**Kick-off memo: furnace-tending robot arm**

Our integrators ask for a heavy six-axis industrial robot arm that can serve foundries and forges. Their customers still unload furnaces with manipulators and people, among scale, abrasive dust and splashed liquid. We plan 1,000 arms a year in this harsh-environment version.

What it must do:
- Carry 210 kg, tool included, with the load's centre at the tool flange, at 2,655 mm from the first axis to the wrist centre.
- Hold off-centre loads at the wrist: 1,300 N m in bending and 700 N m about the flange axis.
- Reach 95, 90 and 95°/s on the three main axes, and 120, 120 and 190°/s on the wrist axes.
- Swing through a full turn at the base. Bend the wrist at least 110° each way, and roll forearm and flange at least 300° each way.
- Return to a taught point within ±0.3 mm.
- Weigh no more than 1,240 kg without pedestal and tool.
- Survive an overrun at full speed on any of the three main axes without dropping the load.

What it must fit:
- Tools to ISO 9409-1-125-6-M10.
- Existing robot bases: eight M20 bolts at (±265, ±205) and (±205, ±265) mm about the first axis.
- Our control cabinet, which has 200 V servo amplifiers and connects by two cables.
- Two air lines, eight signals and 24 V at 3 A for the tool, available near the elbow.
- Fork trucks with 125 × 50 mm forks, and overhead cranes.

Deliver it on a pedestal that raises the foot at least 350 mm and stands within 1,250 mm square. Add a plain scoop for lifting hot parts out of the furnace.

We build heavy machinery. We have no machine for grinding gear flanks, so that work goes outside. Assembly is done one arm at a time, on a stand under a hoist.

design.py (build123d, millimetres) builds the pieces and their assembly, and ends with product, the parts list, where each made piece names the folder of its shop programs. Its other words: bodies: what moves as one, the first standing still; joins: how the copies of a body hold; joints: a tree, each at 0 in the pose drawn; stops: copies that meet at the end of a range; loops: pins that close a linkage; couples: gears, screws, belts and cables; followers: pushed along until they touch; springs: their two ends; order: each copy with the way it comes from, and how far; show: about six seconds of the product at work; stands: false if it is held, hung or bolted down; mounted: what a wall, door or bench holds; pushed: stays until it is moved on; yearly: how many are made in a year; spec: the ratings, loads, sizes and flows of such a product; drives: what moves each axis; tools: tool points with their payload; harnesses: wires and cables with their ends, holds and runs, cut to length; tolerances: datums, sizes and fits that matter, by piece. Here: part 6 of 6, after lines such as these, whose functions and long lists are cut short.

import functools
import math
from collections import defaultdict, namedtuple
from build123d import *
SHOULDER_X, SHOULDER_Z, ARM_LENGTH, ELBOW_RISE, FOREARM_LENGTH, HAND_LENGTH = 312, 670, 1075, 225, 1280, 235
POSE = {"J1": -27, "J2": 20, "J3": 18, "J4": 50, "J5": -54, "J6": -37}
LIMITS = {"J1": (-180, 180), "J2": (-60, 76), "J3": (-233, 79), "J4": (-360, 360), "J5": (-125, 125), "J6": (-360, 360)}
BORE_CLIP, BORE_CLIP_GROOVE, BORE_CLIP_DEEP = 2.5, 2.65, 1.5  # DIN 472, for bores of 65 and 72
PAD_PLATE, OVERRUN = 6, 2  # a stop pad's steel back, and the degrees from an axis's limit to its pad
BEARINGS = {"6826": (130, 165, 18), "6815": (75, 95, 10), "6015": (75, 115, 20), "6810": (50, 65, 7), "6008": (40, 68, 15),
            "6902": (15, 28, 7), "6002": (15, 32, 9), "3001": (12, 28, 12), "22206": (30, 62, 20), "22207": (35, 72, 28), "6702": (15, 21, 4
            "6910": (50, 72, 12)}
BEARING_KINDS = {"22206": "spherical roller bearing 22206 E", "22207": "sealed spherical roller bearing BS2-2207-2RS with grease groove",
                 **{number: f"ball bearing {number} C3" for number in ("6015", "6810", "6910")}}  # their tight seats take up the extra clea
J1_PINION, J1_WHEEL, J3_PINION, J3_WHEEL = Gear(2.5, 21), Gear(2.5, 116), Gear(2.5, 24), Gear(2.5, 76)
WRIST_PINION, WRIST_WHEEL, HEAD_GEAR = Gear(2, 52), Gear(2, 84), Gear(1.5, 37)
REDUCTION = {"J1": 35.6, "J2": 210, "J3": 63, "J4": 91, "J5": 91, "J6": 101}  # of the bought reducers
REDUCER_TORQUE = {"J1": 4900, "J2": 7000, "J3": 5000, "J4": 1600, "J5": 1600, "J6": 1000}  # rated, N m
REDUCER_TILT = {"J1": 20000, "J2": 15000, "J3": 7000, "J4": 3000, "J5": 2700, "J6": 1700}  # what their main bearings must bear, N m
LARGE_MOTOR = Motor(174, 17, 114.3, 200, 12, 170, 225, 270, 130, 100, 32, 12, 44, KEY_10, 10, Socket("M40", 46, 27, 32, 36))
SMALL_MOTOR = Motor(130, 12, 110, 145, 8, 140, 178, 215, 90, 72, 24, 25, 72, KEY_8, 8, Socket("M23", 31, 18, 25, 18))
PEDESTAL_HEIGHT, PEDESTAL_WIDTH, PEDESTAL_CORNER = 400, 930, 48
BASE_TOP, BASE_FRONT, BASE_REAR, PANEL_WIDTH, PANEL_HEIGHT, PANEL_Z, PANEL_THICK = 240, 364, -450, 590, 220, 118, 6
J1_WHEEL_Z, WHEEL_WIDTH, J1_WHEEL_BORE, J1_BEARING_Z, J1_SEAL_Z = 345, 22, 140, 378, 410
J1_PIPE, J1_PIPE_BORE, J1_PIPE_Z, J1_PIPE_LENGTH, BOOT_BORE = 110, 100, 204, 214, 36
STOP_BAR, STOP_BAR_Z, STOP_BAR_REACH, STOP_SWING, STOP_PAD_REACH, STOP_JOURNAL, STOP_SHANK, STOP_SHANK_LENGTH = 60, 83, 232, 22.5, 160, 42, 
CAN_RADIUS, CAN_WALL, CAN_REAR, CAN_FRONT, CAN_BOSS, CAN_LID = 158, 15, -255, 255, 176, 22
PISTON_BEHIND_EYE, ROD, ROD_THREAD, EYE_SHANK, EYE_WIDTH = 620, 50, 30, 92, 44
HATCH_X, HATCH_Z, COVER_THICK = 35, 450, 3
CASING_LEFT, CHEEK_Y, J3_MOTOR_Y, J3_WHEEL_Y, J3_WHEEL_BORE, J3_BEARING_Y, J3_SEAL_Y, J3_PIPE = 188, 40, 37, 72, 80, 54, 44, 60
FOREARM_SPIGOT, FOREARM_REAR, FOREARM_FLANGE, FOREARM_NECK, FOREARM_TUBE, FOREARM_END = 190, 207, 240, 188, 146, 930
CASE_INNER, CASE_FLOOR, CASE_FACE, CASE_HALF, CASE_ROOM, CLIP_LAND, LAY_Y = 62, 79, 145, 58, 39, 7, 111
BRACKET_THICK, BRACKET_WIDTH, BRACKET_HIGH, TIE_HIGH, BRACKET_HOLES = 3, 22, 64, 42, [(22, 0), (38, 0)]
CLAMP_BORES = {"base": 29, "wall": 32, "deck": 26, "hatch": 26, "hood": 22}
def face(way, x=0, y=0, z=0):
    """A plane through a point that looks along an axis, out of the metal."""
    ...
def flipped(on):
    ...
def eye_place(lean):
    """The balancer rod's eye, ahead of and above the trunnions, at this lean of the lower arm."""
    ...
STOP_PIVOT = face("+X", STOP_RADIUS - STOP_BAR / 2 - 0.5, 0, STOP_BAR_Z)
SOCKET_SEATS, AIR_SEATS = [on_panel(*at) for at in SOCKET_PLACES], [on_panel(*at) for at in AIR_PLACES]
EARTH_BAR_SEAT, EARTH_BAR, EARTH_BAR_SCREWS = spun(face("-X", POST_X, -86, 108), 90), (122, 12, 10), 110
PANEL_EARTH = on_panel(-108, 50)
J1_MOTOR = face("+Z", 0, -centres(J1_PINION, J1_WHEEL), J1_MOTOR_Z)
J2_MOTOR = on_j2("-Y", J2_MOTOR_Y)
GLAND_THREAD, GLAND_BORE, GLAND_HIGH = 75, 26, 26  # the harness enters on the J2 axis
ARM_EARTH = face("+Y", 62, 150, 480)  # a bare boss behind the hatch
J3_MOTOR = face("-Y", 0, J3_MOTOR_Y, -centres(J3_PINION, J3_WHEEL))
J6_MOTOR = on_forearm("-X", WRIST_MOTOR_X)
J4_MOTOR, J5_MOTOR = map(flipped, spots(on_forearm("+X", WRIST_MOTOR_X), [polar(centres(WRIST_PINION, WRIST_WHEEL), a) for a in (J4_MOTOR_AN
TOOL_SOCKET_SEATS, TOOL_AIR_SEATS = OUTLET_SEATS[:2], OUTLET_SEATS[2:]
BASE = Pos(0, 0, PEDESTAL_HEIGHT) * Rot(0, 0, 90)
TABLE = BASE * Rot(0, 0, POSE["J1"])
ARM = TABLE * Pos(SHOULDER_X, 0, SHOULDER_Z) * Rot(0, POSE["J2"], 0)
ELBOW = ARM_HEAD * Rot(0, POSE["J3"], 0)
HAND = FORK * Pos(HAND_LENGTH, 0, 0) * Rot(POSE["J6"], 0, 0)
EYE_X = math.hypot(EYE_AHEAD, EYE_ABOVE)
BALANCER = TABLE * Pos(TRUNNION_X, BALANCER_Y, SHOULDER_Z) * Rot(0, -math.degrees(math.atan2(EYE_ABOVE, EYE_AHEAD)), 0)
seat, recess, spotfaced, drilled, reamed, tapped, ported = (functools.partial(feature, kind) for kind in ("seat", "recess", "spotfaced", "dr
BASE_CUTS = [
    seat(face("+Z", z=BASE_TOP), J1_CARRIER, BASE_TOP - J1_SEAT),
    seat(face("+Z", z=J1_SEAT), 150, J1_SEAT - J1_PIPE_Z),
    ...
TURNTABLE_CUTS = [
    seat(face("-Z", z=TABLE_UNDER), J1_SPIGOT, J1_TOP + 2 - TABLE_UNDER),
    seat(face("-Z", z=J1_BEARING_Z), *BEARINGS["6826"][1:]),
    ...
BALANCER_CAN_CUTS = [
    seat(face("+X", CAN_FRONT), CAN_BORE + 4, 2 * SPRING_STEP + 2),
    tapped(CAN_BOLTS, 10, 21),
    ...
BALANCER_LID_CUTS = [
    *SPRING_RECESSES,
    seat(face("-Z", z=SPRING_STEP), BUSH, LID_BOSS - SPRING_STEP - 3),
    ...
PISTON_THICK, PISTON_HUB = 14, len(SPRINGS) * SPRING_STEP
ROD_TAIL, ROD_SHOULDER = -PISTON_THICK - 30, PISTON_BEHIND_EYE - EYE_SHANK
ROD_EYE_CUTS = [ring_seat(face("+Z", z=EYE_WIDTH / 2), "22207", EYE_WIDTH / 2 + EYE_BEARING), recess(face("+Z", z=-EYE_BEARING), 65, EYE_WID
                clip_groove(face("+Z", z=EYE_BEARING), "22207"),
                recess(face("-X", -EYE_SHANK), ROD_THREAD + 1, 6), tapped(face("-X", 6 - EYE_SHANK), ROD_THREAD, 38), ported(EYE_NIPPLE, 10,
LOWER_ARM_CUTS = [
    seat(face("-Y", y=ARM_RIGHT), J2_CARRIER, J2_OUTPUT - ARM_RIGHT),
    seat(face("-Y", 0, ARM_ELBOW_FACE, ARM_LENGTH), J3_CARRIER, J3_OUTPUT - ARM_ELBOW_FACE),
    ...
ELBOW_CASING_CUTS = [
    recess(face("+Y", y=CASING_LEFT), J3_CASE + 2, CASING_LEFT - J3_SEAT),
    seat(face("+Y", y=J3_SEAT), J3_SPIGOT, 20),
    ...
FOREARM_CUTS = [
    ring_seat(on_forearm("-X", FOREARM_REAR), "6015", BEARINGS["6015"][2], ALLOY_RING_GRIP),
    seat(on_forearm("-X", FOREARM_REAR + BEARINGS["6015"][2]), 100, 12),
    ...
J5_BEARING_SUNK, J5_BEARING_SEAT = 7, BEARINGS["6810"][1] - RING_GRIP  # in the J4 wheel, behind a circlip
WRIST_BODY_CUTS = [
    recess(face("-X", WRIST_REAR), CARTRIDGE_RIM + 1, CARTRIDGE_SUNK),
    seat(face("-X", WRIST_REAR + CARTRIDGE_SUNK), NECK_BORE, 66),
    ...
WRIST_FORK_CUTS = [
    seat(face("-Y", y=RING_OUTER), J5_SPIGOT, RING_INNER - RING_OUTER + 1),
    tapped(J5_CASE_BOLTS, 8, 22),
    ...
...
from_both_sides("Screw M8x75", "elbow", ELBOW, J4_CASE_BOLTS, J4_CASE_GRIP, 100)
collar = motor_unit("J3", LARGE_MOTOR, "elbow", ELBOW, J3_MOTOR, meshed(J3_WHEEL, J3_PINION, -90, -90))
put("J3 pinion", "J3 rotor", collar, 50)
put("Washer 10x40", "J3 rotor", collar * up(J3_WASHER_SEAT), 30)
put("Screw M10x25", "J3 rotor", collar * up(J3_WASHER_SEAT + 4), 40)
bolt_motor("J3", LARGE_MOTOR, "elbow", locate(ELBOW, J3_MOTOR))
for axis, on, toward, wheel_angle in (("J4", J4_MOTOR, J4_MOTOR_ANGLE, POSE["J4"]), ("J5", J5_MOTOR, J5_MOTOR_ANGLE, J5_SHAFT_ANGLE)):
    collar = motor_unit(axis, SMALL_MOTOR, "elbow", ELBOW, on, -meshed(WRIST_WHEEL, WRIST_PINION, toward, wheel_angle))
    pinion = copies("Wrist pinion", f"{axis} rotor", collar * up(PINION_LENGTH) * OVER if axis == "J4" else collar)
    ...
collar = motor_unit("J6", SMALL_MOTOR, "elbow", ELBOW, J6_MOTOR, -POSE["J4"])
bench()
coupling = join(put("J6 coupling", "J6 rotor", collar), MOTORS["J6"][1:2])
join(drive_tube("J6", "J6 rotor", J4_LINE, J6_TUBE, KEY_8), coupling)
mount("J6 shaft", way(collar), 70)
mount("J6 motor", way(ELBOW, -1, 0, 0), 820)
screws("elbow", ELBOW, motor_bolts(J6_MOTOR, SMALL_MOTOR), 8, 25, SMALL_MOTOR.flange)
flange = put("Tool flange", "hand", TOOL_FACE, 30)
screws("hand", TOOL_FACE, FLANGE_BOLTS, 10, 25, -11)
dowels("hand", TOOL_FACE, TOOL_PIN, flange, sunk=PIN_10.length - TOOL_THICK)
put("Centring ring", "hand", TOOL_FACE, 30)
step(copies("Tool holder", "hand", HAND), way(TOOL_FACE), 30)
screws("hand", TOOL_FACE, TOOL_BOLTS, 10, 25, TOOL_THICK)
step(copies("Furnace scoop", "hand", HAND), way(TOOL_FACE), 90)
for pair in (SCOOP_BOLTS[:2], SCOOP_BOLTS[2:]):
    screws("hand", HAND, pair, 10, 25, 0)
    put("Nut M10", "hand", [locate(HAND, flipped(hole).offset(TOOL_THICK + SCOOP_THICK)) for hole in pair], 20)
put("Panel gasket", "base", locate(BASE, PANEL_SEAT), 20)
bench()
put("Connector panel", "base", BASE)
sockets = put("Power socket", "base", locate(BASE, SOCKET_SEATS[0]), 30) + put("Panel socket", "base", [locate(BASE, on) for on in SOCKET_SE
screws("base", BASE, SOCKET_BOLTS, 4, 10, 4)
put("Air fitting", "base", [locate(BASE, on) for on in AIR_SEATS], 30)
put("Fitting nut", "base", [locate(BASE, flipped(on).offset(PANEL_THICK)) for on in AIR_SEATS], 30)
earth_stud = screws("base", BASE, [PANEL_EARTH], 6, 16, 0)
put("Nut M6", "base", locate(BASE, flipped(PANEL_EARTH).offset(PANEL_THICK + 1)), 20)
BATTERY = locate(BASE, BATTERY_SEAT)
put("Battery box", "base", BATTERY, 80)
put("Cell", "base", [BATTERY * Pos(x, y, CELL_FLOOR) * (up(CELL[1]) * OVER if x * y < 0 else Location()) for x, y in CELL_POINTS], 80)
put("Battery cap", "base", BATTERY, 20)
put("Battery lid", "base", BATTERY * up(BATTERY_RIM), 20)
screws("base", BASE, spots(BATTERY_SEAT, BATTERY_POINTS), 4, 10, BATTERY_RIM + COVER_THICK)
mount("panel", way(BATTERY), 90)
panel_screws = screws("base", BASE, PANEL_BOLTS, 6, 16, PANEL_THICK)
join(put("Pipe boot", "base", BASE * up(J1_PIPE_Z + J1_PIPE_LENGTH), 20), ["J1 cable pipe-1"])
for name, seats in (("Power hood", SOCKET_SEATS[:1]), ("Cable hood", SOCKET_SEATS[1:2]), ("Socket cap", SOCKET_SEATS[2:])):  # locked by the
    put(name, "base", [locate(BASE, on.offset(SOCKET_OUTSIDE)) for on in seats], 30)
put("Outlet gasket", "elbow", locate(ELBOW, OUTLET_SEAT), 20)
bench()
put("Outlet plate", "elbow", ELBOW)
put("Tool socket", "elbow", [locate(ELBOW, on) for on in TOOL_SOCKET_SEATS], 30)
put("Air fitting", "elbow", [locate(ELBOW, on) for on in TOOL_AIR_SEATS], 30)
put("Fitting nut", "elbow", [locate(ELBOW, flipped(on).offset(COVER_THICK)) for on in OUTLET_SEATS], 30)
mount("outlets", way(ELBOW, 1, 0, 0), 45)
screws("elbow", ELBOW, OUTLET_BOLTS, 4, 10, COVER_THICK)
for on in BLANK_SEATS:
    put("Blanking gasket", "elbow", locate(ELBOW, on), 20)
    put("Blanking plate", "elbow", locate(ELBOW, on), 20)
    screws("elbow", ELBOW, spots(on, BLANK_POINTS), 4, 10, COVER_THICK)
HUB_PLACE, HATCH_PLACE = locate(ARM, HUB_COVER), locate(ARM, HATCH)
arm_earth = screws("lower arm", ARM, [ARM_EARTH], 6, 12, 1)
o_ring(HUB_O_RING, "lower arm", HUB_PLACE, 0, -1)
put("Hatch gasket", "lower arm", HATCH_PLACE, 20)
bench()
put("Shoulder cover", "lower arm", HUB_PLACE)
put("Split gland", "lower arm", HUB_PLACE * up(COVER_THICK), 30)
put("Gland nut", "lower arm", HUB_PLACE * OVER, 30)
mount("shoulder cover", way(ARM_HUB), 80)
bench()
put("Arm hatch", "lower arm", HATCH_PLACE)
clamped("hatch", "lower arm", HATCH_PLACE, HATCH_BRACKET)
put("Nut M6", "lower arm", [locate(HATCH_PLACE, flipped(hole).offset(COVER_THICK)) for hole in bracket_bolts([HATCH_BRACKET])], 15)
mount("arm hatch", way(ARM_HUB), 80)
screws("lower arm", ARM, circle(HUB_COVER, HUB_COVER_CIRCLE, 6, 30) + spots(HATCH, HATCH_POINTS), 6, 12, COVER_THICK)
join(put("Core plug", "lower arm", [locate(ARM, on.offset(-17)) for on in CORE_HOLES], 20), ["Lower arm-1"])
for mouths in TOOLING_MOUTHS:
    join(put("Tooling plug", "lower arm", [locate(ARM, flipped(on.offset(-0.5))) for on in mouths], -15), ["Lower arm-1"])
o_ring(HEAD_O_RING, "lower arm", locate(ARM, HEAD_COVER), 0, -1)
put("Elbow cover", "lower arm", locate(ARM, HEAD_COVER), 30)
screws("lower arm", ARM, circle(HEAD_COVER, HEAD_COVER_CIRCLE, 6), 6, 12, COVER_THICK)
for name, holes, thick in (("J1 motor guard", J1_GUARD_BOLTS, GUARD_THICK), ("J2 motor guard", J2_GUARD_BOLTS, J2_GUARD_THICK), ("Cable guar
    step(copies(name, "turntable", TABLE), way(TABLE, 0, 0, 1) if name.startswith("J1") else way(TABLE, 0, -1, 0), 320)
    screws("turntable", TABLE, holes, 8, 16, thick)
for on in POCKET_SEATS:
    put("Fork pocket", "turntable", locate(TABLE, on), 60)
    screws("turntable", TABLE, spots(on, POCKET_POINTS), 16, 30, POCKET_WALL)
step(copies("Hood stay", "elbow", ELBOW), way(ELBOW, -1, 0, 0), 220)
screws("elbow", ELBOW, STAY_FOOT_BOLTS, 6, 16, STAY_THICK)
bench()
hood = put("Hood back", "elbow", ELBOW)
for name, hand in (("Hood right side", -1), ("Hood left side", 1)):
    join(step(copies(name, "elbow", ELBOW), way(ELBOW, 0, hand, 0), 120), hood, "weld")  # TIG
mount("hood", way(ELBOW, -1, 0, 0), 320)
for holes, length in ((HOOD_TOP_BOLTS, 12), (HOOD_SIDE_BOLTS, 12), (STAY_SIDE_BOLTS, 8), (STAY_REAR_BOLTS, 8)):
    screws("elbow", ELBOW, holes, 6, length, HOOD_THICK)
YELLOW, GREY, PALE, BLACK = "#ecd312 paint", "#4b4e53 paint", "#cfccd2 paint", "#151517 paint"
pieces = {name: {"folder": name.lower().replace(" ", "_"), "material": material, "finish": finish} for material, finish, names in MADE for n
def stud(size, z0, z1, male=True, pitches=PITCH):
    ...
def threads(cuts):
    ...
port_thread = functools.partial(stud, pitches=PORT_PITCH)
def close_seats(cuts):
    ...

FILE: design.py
SEATED = {"Base": BASE_CUTS, "Turntable": TURNTABLE_CUTS, "Lower arm": LOWER_ARM_CUTS, "Balancer can": BALANCER_CAN_CUTS, "Balancer lid": BALANCER_LID_CUTS,
          "Rod eye": ROD_EYE_CUTS, "Elbow casing": ELBOW_CASING_CUTS, "Forearm": FOREARM_CUTS, "Wrist body": WRIST_BODY_CUTS, "Wrist head": WRIST_HEAD_CUTS,
          "Wrist fork": WRIST_FORK_CUTS, "J4 wheel": [seat(face("-Z", z=J5_BEARING_SUNK), J5_BEARING_SEAT, BEARINGS["6810"][2])]}


def buy(name, what, grams, finish="steel", material="steel", **more):
    pieces[name] = {"bought": what, "finish": finish, "material": material, **({"grams": grams} if grams else {}), **more}


pieces["Balancer rod"]["threads"] = stud(ROD_THREAD, ROD_TAIL, -PISTON_THICK + 4) + stud(ROD_THREAD, ROD_SHOULDER + 5, ROD_SHOULDER + 40)
pieces["Rod eye"]["threads"] = threads(ROD_EYE_CUTS)  # tightened on the rod's shoulder with thread lock
for size, motor, what, grams in (
        ("Large", LARGE_MOTOR, "AC servo motor 200 V, 30 N m at 29 A standing, 4.5 kW without end, 3200 rpm at most, with 35 N m brake and absolute encoder", (15500, 7500, 4800, 600, 250)),
        ("Small", SMALL_MOTOR, "AC servo motor 200 V, 12 N m at 14.5 A standing, 2.5 kW without end, 4000 rpm at most, with 12 N m brake and absolute encoder", (6000, 3000, 1700, 350, 100))):
    for name, mass, finish in zip(("stator", "rotor", "brake", "encoder", "socket"), grams, (BLACK, "steel", BLACK, "#b3151f plastic", "nickel")):
        buy(f"{size} motor {name}", what, mass, finish)
    pieces[f"{size} motor rotor"]["threads"] = stud(motor.draw_bolt, -motor.reach, 24 - motor.reach, male=False)
for axis, kind, grams, cuts in (
        ("J1", "hollow ", (36000, 46000, 5000), ([], J1_CARRIER_CUTS, J1_INPUT_CUTS)),
        ("J2", "", (15500, 55500, 1000), ([], J2_CARRIER_CUTS, [])),
        ("J3", "hollow ", (14000, 38000, 1800), ([], J3_CARRIER_CUTS, J3_INPUT_CUTS)),
        ("J4", "hollow ", (8500, 10000, 1800), ([], [], [])),
        ("J5", "", (2800, 8300, 1200), (J5_CASE_CUTS, [], [])),
        ("J6", "", (4800, 5200, 300), ([], J6_CARRIER_CUTS, []))):
    for name, mass, holes, finish in zip(("case", "carrier", "input"), grams, cuts, (BLACK, "steel", "steel")):
        what = f"{axis} {kind}cycloidal reducer {REDUCTION[axis]}:1, {REDUCER_TORQUE[axis]} N m, with lip seals and main bearings for a tilting moment of {REDUCER_TILT[axis]} N m"
        buy(f"{axis} reducer {name}", what, mass, finish, threads=threads(holes))

for name in PLACES:
    kind, _, size = name.partition(" ")
    if kind == "Screw":
        pieces[name] = {"bought": f"ISO4762 {size}", "finish": "blackened steel"}  # class 12.9, set with thread lock
    elif kind == "O-ring":
        buy(name, f"ORING {size}", None, "black rubber", "rubber FKM")
    elif kind == "Key":
        buy(name, f"parallel key DIN 6885-{3 if size in ('12x20', '6x22') else 1} A {size}", None)
    elif kind == "Dowel":
        buy(name, f"hardened dowel pin ISO 8734 {size}", None)
    elif kind == "Diamond":
        buy(name, f"hardened straight diamond locating {size}, shank m6, lands f6", None)
    elif name.startswith("Lip seal"):
        buy(name, f"rotary shaft seal {name.split()[-1]} FKM, steel cased", None, "black rubber", "rubber FKM")
for number, sizes in BEARINGS.items():  # those outside a grease bath are the sealed kind
    for ring in ("inner", "outer"):
        buy(f"Bearing {number} {ring}", f"{BEARING_KINDS.get(number, 'ball bearing ' + number)}, {'x'.join(map(str, sizes))}", None)
pieces["Washer M20"], pieces["Nut M10"], pieces["Nut M6"] = {"bought": "ISO7089 M20"}, {"bought": "ISO4032 M10"}, {"bought": "ISO4032 M6"}
buy("Washer 10x40", "shaft end washer 10.5 x 40 x 4", None)
buy("Washer 8x32", "shaft end washer 8.4 x 32 x 3", None)
buy("Spacer ring 15x21", "ground spacer ring 15 x 21 x 7, chosen to set the backlash", None)
for size in ("15x21", "40x50"):
    buy(f"Shim ring {size}", f"shim rings DIN 988 {size}, a pack of 0.5 to 1.5 mm in steps of 0.05, chosen at assembly", None)
buy("Spacer ring 12x16", "ground spacer ring 12 x 16 x 4", None)
buy("Washer M12", "hardened washer ISO 7089 M12, 300 HV", None, "blackened steel")
buy("Rod wiper", "rod wiper 50x56x5 FKM, steel cased", None, "black rubber", "rubber FKM")
buy("Split gland", "split cable gland M75x1.5 with rubber insert and strain relief, IP66", 70, "#151517 plastic", "PA6-GF30", threads=port_thread(GLAND_THREAD, 0, -14))
buy("Gland nut", "split lock nut M75x1.5", 15, "#151517 plastic", "PA6-GF30", threads=port_thread(GLAND_THREAD, 0, 8, male=False))
buy("Pipe boot", f"split dust boot for a {J1_PIPE_BORE} mm bore, with a PTFE collar that turns with the bundle", None, "black rubber", "rubber CR")
for bore in sorted(set(CLAMP_BORES.values())):
    buy(f"Cable clamp {bore}", f"rubber-lined steel P-clip {bore} x 15, for M6", bore, "black rubber")
buy("Core plug", "core plug DIN 443 24", None, "blackened steel")
buy("Tooling plug", "core plug DIN 443 8, set with sealant and painted over", None, YELLOW)
buy("Earth bar", "brass earth bar with 10 screw terminals for 10 mm2", 110, "brass", "brass")
buy("Circlip 40", "circlip DIN 471 40x1.75", None, "blackened steel", "spring steel", flexible=True)
buy("Circlip 60", "circlip DIN 471 60x2", None, "blackened steel", "spring steel", flexible=True)
for bore in (65, 72):
    buy(f"Bore circlip {bore}", f"circlip DIN 472 {bore}x{BORE_CLIP}", None, "blackened steel", "spring steel", flexible=True)
buy("Piston nut", "all-metal lock nut M30x2", 230, threads=stud(ROD_THREAD, 0, 24, male=False))
buy("Large mitre gear", "mitre bevel gear module 3, 30 teeth, carburised and ground, bore 40 with keyway 12 to DIN 6885-3", 650)
buy("Small mitre gear", "mitre bevel gear module 3, 18 teeth, carburised and ground, bore 15 with keyway", 170)
URETHANE, POLYAMIDE = ("urethane 95 Shore A", "black rubber"), ("cast polyamide 12", "#151517 plastic")  # J2's pads yield over a short stroke, and are renewed after a hit
for (size, name), grams, (kind, finish) in zip(STOP_PADS.items(), (900, 450, 180), (URETHANE, POLYAMIDE, URETHANE)):
    buy(name, f"stop pad {size.length} x {size.width} x {size.height} of {kind}, on a {PAD_PLATE} mm steel plate", grams, finish)
buy("Grease plug", "sealing screw plug DIN 910 M10x1", 12, "zinc steel", threads=port_thread(10, 0, -8))
buy("Filter plug", "breather plug M10x1 with sintered bronze filter", 10, "brass", "brass", threads=port_thread(10, 0, -8))
buy("Grease nipple", "grease nipple DIN 71412 A M10x1", 7, "zinc steel", threads=port_thread(10, 0, -5.5))
buy("Air fitting", "rotary push-in bulkhead air fitting M16x1.5 for 8 mm hose, on ball bearings", 60, "nickel", "brass", threads=port_thread(16, 0, -FITTING_INSIDE))
buy("Tool socket", "panel feed-through for M12 plugs, body M16x1.5", 40, "nickel", "brass", threads=port_thread(16, 0, -FITTING_INSIDE))
buy("Fitting nut", "bulkhead lock nut M16x1.5", 8, "nickel", "brass", threads=port_thread(16, 0, 5, male=False))
for name, grams in (("Panel socket", 220), ("Socket cap", 60), ("Cable hood", 300)):
    buy(name, "heavy-duty connector set size 10B: bulkhead socket with locking levers and crimp insert 42 x 10 A, and its hood or cap", grams, "#8d9096 paint", "aluminium")
for name, grams in (("Power socket", 360), ("Power hood", 440)):
    buy(name, "heavy-duty connector set size 24B: bulkhead socket with locking levers and a frame of six crimp modules, three of 3 x 40 A and three of 8 x 16 A 500 V, with leading earth contact, and its hood", grams, "#8d9096 paint", "aluminium")
for name, grams in (("Battery box", 140), ("Battery cap", 30)):
    buy(name, "panel battery holder for 4 D cells, 6 V, with contact cap and 0.5 A resettable fuse", grams, "#4b4e53 plastic", "ABS")
buy("Cell", "alkaline D cell 1.5 V, encoder backup", 140, "nickel")


def hinge(name, on, moves, place, limits=None):
    return {"name": name, "type": "hinge", "on": on, "moves": moves, "at": at(place), "axis": way(place), **({"range": limits} if limits else {})}


CHAIN = ["base", "turntable", "lower arm", "elbow", "wrist", "fork", "hand"]
# The ranges are the controller's, which also narrows J3's where the wrist would fold into the turntable
# J1, J2 and J3 meet their stops 2 degrees further on, J2 its rear one sooner.
AXES = [TABLE * up(280), SHOULDER * up(30), ELBOW_AXIS * up(155), SHAFT_LINE * up(955), TO_LEFT * up(-99), HAND_LINE * up(190)]
joints = [hinge(axis, on, moves, place, [limit - POSE[axis] for limit in LIMITS[axis]]) for axis, on, moves, place in zip(POSE, CHAIN, CHAIN[1:], AXES)]
# A shaft on a main axis may have its bearings in either link there, or in the shaft round it; its hinge names one link
joints += [hinge(name, on, name, place) for name, on, place in (
    ("J1 gear", "turntable", TABLE * up(J1_BEARING_Z)),
    ("J1 rotor", "turntable", locate(TABLE, J1_MOTOR)),
    ("J2 rotor", "turntable", locate(TABLE, flipped(J2_MOTOR))),
    ("J3 gear", "elbow", ELBOW_AXIS * up(J3_BEARING_Y)),
    ("J3 rotor", "elbow", locate(ELBOW, flipped(J3_MOTOR))),
    ("J4 shaft", "elbow", SHAFT_LINE * up(FOREARM_REAR)),
    ("J4 rotor", "elbow", locate(ELBOW, flipped(J4_MOTOR))),
    ("J5 input", "fork", TO_RIGHT * up(99)),
    ("J5 shaft", "wrist", SHAFT_LINE * up(FOREARM_LENGTH - 100)),
    ("J5 rotor", "elbow", locate(ELBOW, flipped(J5_MOTOR))),
    ("J6 input", "fork", HAND_LINE * up(J6_BACK)),
    ("idler", "fork", IDLER * up(10)),
    ("lay shaft", "fork", LAY_LINE * up(80)),
    ("cross shaft", "fork", TO_LEFT * up(CASE_INNER)),
    ("J6 rotor", "elbow", locate(ELBOW, flipped(J6_MOTOR))),
    ("balancer", "turntable", locate(BALANCER, face("+Y"))),
)]
joints.append(hinge("J1 stop", "base", "J1 stop", locate(BASE, STOP_PIVOT.offset(STOP_BAR / 2)), [0, 2 * STOP_SWING]))
ROD_TRAVEL = [round(math.hypot(*eye_place(angle)) - EYE_X, 1) for angle in (0, LIMITS["J2"][1])]
joints.append({"name": "balancer rod", "type": "slide", "on": "balancer", "moves": "balancer rod", "at": at(BALANCER, CAN_FRONT, 0, 0), "axis": way(ROD_LINE), "range": ROD_TRAVEL})


def geared(follows, drive, ratio, *between, **more):
    return {"follows": follows, "drive": drive, "ratio": ratio, "between": list(between), **more}


def reduced(axis, follows):
    return geared(follows, axis, REDUCTION[axis], f"{axis} reducer input-1", f"{axis} reducer carrier-1", unit=True)


SPUR = {"J1": J1_WHEEL.teeth / J1_PINION.teeth, "J2": 1, "J3": J3_WHEEL.teeth / J3_PINION.teeth, "J4": WRIST_WHEEL.teeth / WRIST_PINION.teeth, "J5": WRIST_WHEEL.teeth / WRIST_PINION.teeth, "J6": 1}
couples = [
    reduced("J1", "J1 gear"),
    geared("J1 rotor", "J1 gear", -SPUR["J1"], "J1 pinion-1", "J1 centre gear-1"),
    reduced("J2", "J2 rotor"),
    reduced("J3", "J3 gear"),
    geared("J3 rotor", "J3 gear", -SPUR["J3"], "J3 pinion-1", "J3 centre gear-1"),
    reduced("J4", "J4 shaft"),
    geared("J4 rotor", "J4 shaft", -SPUR["J4"], "Wrist pinion-1", "J4 wheel-1"),
    reduced("J5", "J5 input"),
    geared("J5 shaft", "J5 input", 1 - 1 / REDUCTION["J5"], "Large mitre gear-1", "Large mitre gear-2"),  # 1:1, less the fork's own turn
    geared("J5 rotor", "J5 shaft", -SPUR["J5"], "Wrist pinion-2", "J5 wheel-1"),  # the controller adds J4's turn
    reduced("J6", "J6 input"),
    geared("idler", "J6 input", -1, "J6 idler-1", "J6 gear-2"),
    geared("lay shaft", "idler", -1, "J6 gear-1", "J6 idler-1"),
    geared("cross shaft", "lay shaft", 1, "Small mitre gear-2", "Small mitre gear-3"),
    geared("J6 rotor", "cross shaft", 1, "Small mitre gear-4", "Small mitre gear-1"),  # the controller adds J4's and J5's turns
]
EFFICIENCY, PEAK = 0.85, 2.5
SPEED = {"J1": 95, "J2": 90, "J3": 95, "J4": 120, "J5": 120, "J6": 190}
MOTOR_TORQUE = {"J1": 30, "J2": 30, "J3": 30, "J4": 12, "J5": 12, "J6": 12}
RATED = {axis: min(round(MOTOR_TORQUE[axis] * SPUR[axis] * REDUCTION[axis] * EFFICIENCY), REDUCER_TORQUE[axis]) for axis in POSE}
# J2's figures are its motor's alone: the balancer carries up to 6,280 N m more.
drives = [{"joint": axis, "by": MOTORS[axis][:2], "rated": RATED[axis], "peak": PEAK * RATED[axis], "speed": SPEED[axis], "brake": True} for axis in POSE]
drives[4]["with"], drives[5]["with"] = "J4", "J5"  # J6's motor turns with J4 as well

# ---------------------------------------------------------------- wiring
# The cabinet holds the six servo amplifiers, the brake outputs, and the stop circuit that drops both. Its rails reach the arm by two cables:
#   200 V three-phase from each amplifier: 29 A to J1, J2 and J3 on 10 mm2, 14.5 A to J4, J5 and J6 on 4 mm2, and 2.5 times that for a second; power socket
#   90 V DC, 0.5 A, to each spring-applied brake, through its motor's plug
#   5 V, 0.3 A, a serial pair and the backup to each absolute encoder, as three twisted pairs under one screen; encoder socket
#   6 V from the four cells in the base keeps the encoders' count; two splices share it out
#   earth from the power socket's leading contact to the bar in the base, and from there to each motor, the lower arm, the panel and the screens
#   the user's 24 V, 3 A, eight screened signals and two air lines run from the base to the outlet box at the elbow
# The harness is clamped with each axis in the middle of its range. On the axis it twists 380 degrees a metre each way at J1 and 425 at J3:
# the loose motor cores bear 750, and the thin screened cables 445. The hoses pass beside the clamps in base and hood, and turn in their rotary fittings.
LARGE_POWER, SMALL_POWER = (10, 29), (4, 14.5)  # mm2, A
POWER_INSERT, SIGNAL_INSERT = {"by": "heavy-duty 31", "amps": 40, "mm2": 10}, {"by": "heavy-duty 42", "amps": 10, "mm2": 2.5}
MOTOR_PINS = {"M23": {"U": 1, "V": 2, "PE": 3, "+": 4, "-": 5, "W": 6}, "M40": {name: name for name in ("U", "V", "W", "PE", "+", "-")}}  # the third place of the M23 5+PE insert is its leading earth contact
SPLICES = {"+6V": (-315, 4, 90), "battery 0V": (-290, 35, 100), "screen": (-320, 75, 100)}
ends, wires, cables = {}, [], []


def end_at(place, on, by, **more):
    return {"on": on, "by": by, "at": at(place), "out": way(place), **more}


def tie(number, off, *along):
    """A cable tie round a bundle whose middle lies so far off a bracket's tongue."""
    place = BRACKETS[number - 1]
    return {"tie": f"Cable bracket-{number}", "at": at(place, off, 0, TIE_HIGH), "along": way(place, *along)}


def clamp(name, hand):
    copy, eye = CLAMPS[name]
    return {"by": copy, "at": at(eye), "along": way(eye, 0, 0, hand)}


def screened(kind, start, stop, cores):
    cables.append({"kind": f"{kind} screened PTFE robot cable", "d": 4.5, "from": start, "to": stop, "cores": [[net, str(a), str(b), *rest] for net, a, b, *rest in cores]})


def core(net, start, stop, section, colour, *amps):
    wires.append([net, start, stop, f"{section} mm2 PTFE flex {'600 V ' * (section > 0.25)}{colour}", *amps])


def covered(cover, *via):
    return {"via": list(via), "cover": cover}


def led(frame, *points):
    return [at(frame, *point) for point in points]

for k, (name, on) in enumerate(zip(("power", "encoders", "user signals", "user supply"), SOCKET_SEATS)):
    ends[name] = end_at(locate(BASE, flipped(on).offset(SOCKET_INSIDE)), "Connector panel-1", drawn=sockets[k], keyed="coding pins", **(SIGNAL_INSERT if k else POWER_INSERT))
for k, axis in enumerate(POSE):
    motor, (section, amps) = (LARGE_MOTOR, LARGE_POWER) if k < 3 else (SMALL_MOTOR, SMALL_POWER)
    power, encoder, pins = f"{axis} power", f"{axis} encoder", MOTOR_PINS[motor.socket.plug]
    ends[power] = end_at(MOUTHS[axis][0], MOTORS[axis][2], f"{motor.socket.plug} 6", keyed="label and length")
    ends[encoder] = end_at(MOUTHS[axis][1], MOTORS[axis][3], "M12 8", keyed="label and length")
    for n, (phase, colour) in enumerate(zip("UVW", ("black", "brown", "grey")), 1):
        core(f"{axis} {phase}", f"power.{3 * k + n}", f"{power}.{pins[phase]}", section, colour, amps)
    core("PE", f"earth bar.{k + 2}", f"{power}.{pins['PE']}", section, "green-yellow")
    for n, (sign, colour) in enumerate((("+", "red"), ("-", "blue")), 1):
        core(f"{axis} brake{sign}", f"power.{18 + 2 * k + n}", f"{power}.{pins[sign]}", 0.5, colour, 0.5)
    cores = [("+5V", "red", 0.3), ("0V", "blue", 0.3), (f"{axis} data+", "white", 0.02), (f"{axis} data-", "green", 0.02), ("+6V", "pink", 0.01), ("battery 0V", "grey", 0.01), ("screen", "shield", 0)]
    screened("3x2x0.25", "jackets", encoder, [(net, len(cores) * k + pin, pin, *rest) for pin, (net, *rest) in enumerate(cores, 1)])
    for pin, (net, colour, load) in enumerate(cores, 1):
        core(net, f"jackets.{len(cores) * k + pin}", f"{net} splice.1" if net in SPLICES else f"encoders.{4 * k + pin}", 0.25, colour.replace("shield", "black"), load)
ends["jackets"] = {"by": "strip", "at": at(BASE, -375, 100, 75), "along": way(BASE, 1, -0.6, -0.2)}
ends["J1 encoder"]["exit"], ends["J3 encoder"]["exit"] = [0, 0, -1], way(ELBOW, 0, 1, 0)
screened("4x2x0.14", "user signals", "tool signals", [*((f"tool {pin}", pin, pin, colour, 0.2) for pin, colour in enumerate(("white", "brown", "green", "yellow", "grey", "pink", "blue", "red"), 1)),
                                                      ("screen", 42, 12, "shield", 0)])
for net, pin, colour, load in (("+24V", 1, "brown", 3), ("tool 0V", 3, "blue", 3), ("PE", 5, "green-yellow", 0)):  # IEC 61076-2-101, A-coded
    core(net, f"user supply.{pin}", f"tool supply.{pin}", 0.5, colour, load)
for k, (name, plug) in enumerate((("signals", "M12 12"), ("supply", "M12 5"))):
    ends[f"tool {name}"] = end_at(locate(ELBOW, flipped(TOOL_SOCKET_SEATS[k]).offset(FITTING_INSIDE)), f"Tool socket-{k + 1}", plug)
    ends[f"air in {k + 1}"] = end_at(locate(BASE, flipped(AIR_SEATS[k]).offset(FITTING_INSIDE)), f"Air fitting-{k + 1}", "fitting")
    ends[f"air out {k + 1}"] = end_at(locate(ELBOW, flipped(TOOL_AIR_SEATS[k]).offset(FITTING_INSIDE)), f"Air fitting-{k + 3}", "fitting")
    cables.append({"kind": "PU hose 8x5", "d": 8, "from": f"air in {k + 1}", "to": f"air out {k + 1}"})
ends["battery"] = end_at(BATTERY * up(-BATTERY_DEEP) * OVER, "Battery box-1", "spade 4.8", row=way(BATTERY, 1, 0, 0), pitch=12)
for net, point in SPLICES.items():
    ends[f"{net} splice"] = {"by": "splice", "at": at(BASE, *point), "along": way(BASE, *{"+6V": (2, 1, 0), "battery 0V": (0, 1, 0), "screen": (-2, 1, 0)}[net])}
for pin, (net, colour) in enumerate((("+6V", "red"), ("battery 0V", "black")), 1):
    core(net, f"battery.{pin}", f"{net} splice.1", 0.5, colour, 0.06)
for socket in ("encoders", "user signals"):
    core("screen", "screen splice.1", f"{socket}.42", 0.75, "black")
ends["earth bar"] = end_at(EARTH * up(EARTH_BAR[2]), "Earth bar-1", "ferrule", row=way(EARTH, 1, 0, 0), pitch=9)
ends["panel earth"] = {"on": earth_stud[0], "by": "ring M6", "at": at(locate(BASE, PANEL_EARTH), 0, 0, -PANEL_THICK), "out": [0, 0, 1], "row": way(BASE, 1, 0, 0)}  # on a masked spot
core("PE", "power.31", "earth bar.1", LARGE_POWER[0], "green-yellow")
core("PE", "earth bar.8", "panel earth.1", LARGE_POWER[0], "green-yellow")
ends["arm earth"] = {"on": arm_earth[0], "by": "ring M6", "at": at(locate(ARM, ARM_EARTH)), "out": way(ARM, 0, 0, 1), "row": way(ARM, 0, 1, 0)}
core("PE", "earth bar.9", "arm earth.1", LARGE_POWER[0], "green-yellow")
core("screen>PE", "screen splice.1", "earth bar.10", 1.5, "green-yellow")

harnesses = [{
    "name": "Arm harness",
    "after": panel_screws[-1],  # it is plugged in, and tied to the covers' brackets, before panel and covers are screwed down
    "ends": ends,
    "holds": {"base": clamp("base", -1), "wall": clamp("wall", -1), "foot": tie(3, -9, 0, 3, 2), "deck": clamp("deck", -1), "hatch": clamp("hatch", 1), "hood": clamp("hood", -1),
              "shoulder": {"by": "Split gland-1", "at": at(HUB_PLACE, 0, 0, COVER_THICK + GLAND_HIGH / 2), "along": way(HUB_PLACE, 0, 0, -1)},
              "base fork": {"at": at(BASE, -140, -3, 52), "along": way(BASE, 1, 0, 0)}, "hood fork": {"at": at(ELBOW, 0, -50, 0), "along": way(ELBOW, 0, -1, 0)}},
    "runs": [
        # in the base
        covered("ties", "power", 350, *led(BASE, (-370, 150, 115), (-310, 50, 70)), "base"),
        covered("twisted", "encoders", 80, "jackets"),
        covered("ties", "jackets", 220, *led(BASE, (-305, 25, 52)), "base"),
        covered("braid", "user signals", 315, *led(BASE, (-375, -130, 70), (-300, -25, 52)), "base"),
        ["user supply", 375, *led(BASE, (-385, -195, 70), (-310, -35, 45)), "base"],
        ["air in 1", 405, *led(BASE, (-380, -135, 170), (-295, -30, 120), (-207, 5, 100)), "base fork"],
        ["air in 2", 460, *led(BASE, (-385, -200, 170), (-295, -40, 120), (-207, 5, 100)), "base fork"],
        ["battery", 70, "+6V splice", 45, "battery 0V splice", 55, "screen splice", 70, "jackets"],
        covered("ties", "earth bar", 190, *led(BASE, (-235, -50, 115), (-265, -25, 80)), "base"),
        ["panel earth", 360, *led(BASE, (-425, -100, 115), (-300, -65, 125)), "earth bar"],
        # up the J1 axis and over, to the turntable's two motors
        covered("sleeve", "base", 68, "base fork", 1025, *led(BASE, (-90, 0, 58), (-22, 0, 118), (0, 0, 230)),
                *led(TABLE, (0, 0, 420), (-5, -5, 590), (-55, -25, 675), (-130, -42, 698), (-215, -52, 655)), "wall"),
        covered("braid", "wall", 265, *led(TABLE, (-228, -58, 500), (-170, -62, 490)), "J1 power"),
        covered("grey sleeve", "wall", 385, *led(TABLE, (-232, -76, 505), (-185, -88, 500), (-140, -140, 540), (-110, -171, 610)), "J1 encoder"),
        covered("braid", "wall", 505, *led(TABLE, (-226, -38, 500), (-150, -42, 485), (20, -58, 508), (98, -95, 523)), "foot"),
        covered("braid", "foot", 102, *led(TABLE, (193, -156, 545)), "J2 power"),
        covered("braid", "foot", 235, *led(TABLE, (180, -215, 528), (185, -290, 545)), "J2 encoder"),
        # round the wall, over the deck, and into the lower arm on the J2 axis
        covered("grey sleeve", "wall", 680, *led(TABLE, (-255, -55, 465), (-295, -20, 410), (-300, 50, 404), (-280, 140, 398), (-215, 230, 396), (-130, 262, 398)), "deck"),
        covered("grey sleeve", "deck", 680, *led(TABLE, (55, 300, 440), (100, 410, 520), (175, 505, 620), (280, 480, 668)), "shoulder"),
        covered("sleeve", "shoulder", 575, *led(ARM, (0, 280, 12), (3, 215, 90), (6, 215, 230), (8, 262, 370)), "hatch"),
        ["hatch", 260, *led(ARM, (20, 240, 545), (55, 175, 550)), "arm earth"],
        # through the J3 axis, to the elbow's four motors and the outlet box
        covered("sleeve", "hatch", 985, *led(ARM, (8, 262, 650), (4, 268, 880), (0, 285, 985), (0, 262, 1045), (0, 200, 1072)), *led(ELBOW, (0, 50, 0)), "hood fork", 56, "hood"),
        covered("braid", "hood", 290, *led(ELBOW, (-3, -140, -8), (-35, -205, -10), (-85, -210, -22)), "J3 power"),
        covered("braid", "hood", 155, *led(ELBOW, (15, -115, -15)), "J3 encoder"),
        covered("braid", "hood", 325, *led(ELBOW, (-5, -120, 0), (-45, -185, 5), (-100, -188, 0), (-124, -150, 4)), "J4 power"),
        covered("braid", "hood", 295, *led(ELBOW, (0, -120, 8), (-35, -180, 40), (-90, -182, 75)), "J4 encoder"),
        covered("braid", "hood", 280, *led(ELBOW, (-3, -165, 12), (-25, -218, 65)), "J5 power"),
        covered("braid", "hood", 310, *led(ELBOW, (-5, -140, 8), (-50, -205, 30), (-98, -208, 85)), "J5 encoder"),
        covered("braid", "hood", 500, *led(ELBOW, (-15, -120, -15), (-65, -135, -22), (-105, -70, -10), (-138, 15, 55), (-146, 70, 140)), "J6 power"),
        covered("braid", "hood", 425, *led(ELBOW, (0, -120, -10), (-30, -155, -10), (-75, -135, -5), (-100, -60, 10), (-112, 10, 45), (-112, 32, 95)), "J6 encoder"),
        *(covered("braid", "hood", length, *led(ELBOW, (20, -150, z / 2), (90, -170, z)), name) for name, z, length in (("tool signals", -12, 280), ("tool supply", -2, 270))),
        *(covered("braid", "hood fork", 335, *led(ELBOW, (10, -105, 28), (35, -150, 30), (90, -170, z)), name) for name, z in (("air out 1", 22), ("air out 2", 36))),
    ],
    "wires": wires,
    "cables": cables,
}]
for k, (name, kind, diameter, length) in enumerate((("Cabinet power cable", "motor and brake trunk cable", 24, 565), ("Cabinet encoder cable", "screened encoder trunk cable", 15, 520))):
    gland, y = locate(BASE, SOCKET_SEATS[k]) * up(SOCKET_OUTSIDE) * GLAND.location, SOCKET_SEATS[k].origin.Y
    harnesses.append({
        "name": name,
        "ends": {"hood": end_at(gland, sockets[k], drawn="Cable hood-1" if k else "Power hood-1", keyed="coding pins", **(SIGNAL_INSERT if k else POWER_INSERT)),
                 "cabinet": {"by": "open", "at": at(BASE, -740, y, 40 - PEDESTAL_HEIGHT), "out": way(BASE, 1, 0, 0)}},
        "runs": [["hood", length, *led(BASE, (-535, y, -170), (-620, y, -325)), "cabinet"]],
        "cables": [{"kind": kind, "d": diameter, "from": "hood", "to": "cabinet"}],  # its cores are the socket's, pin for pin
    })

product = {
    "name": "Six-axis heavy industrial robot arm, 210 kg, with harsh-environment covers",
    "yearly": 1000,
    "pieces": pieces,
    "bodies": dict(BODIES),
    "joins": JOINS,
    "joints": joints,
    "loops": [{"between": ["balancer rod", "lower arm"], "at": at(EYE), "axis": way(EYE)}],
    "couples": couples,
    "stops": [{"joint": "J1 stop", "at": angle, "between": [stop_bar[0], name]} for angle, name in zip((2 * STOP_SWING, 0), j1_pads)],
    "followers": [{"joint": "J1 stop", "between": stop_bar + stop_pin, "pushed": True}],
    "springs": [{"copy": f"{name}-1", "from": ["balancer rod", at(BALANCER, x, 0, 0)], "to": ["balancer", at(BALANCER, x + SPRING_FITTED, 0, 0)]} for name, x in SPRING_XS.items()],
    "drives": drives,
    "tools": [{"on": "Tool flange-1", "at": at(HAND), "payload_kg": 210}],  # the holder and the scoop count towards it
    "harnesses": harnesses,
    "order": ORDER[0],
    "show": [
        {"move": {"J2": -32, "J3": 22, "J4": -20, "J5": 12, "J6": 12}, "seconds": 1.2},
        {"move": {"J1": 85, "J2": -40, "J3": -10, "J4": -50, "J5": 62, "J6": 37}, "seconds": 1.5},
        {"move": {"J1": 105, "J2": 32, "J3": -42, "J5": 22}, "seconds": 1.4},
        {"move": {"J6": 200}, "seconds": 1.0},
        {"move": dict.fromkeys(POSE, 0), "seconds": 1.8},
    ],
    "tolerances": {**{name: close_seats(cuts) for name, cuts in SEATED.items()}, "together": [["Wrist fork", "Wrist head"]]},
    "stands": False,
    "mounted": ["Pedestal sole-1"],  # by eight M24 floor anchors
    "spec": {"grams": 1240000 + 450000 + 9000, "volts": 200, "watts": 3000,  # arm, pedestal and tool; mean power
             "flows": [{"of": "air", "bar": 5, "in": at(locate(BASE, inlet), 0, 0, 15), "out": at(locate(ELBOW, outlet), 0, 0, 15), "bore": 5} for inlet, outlet in zip(AIR_SEATS, TOOL_AIR_SEATS)]},
}
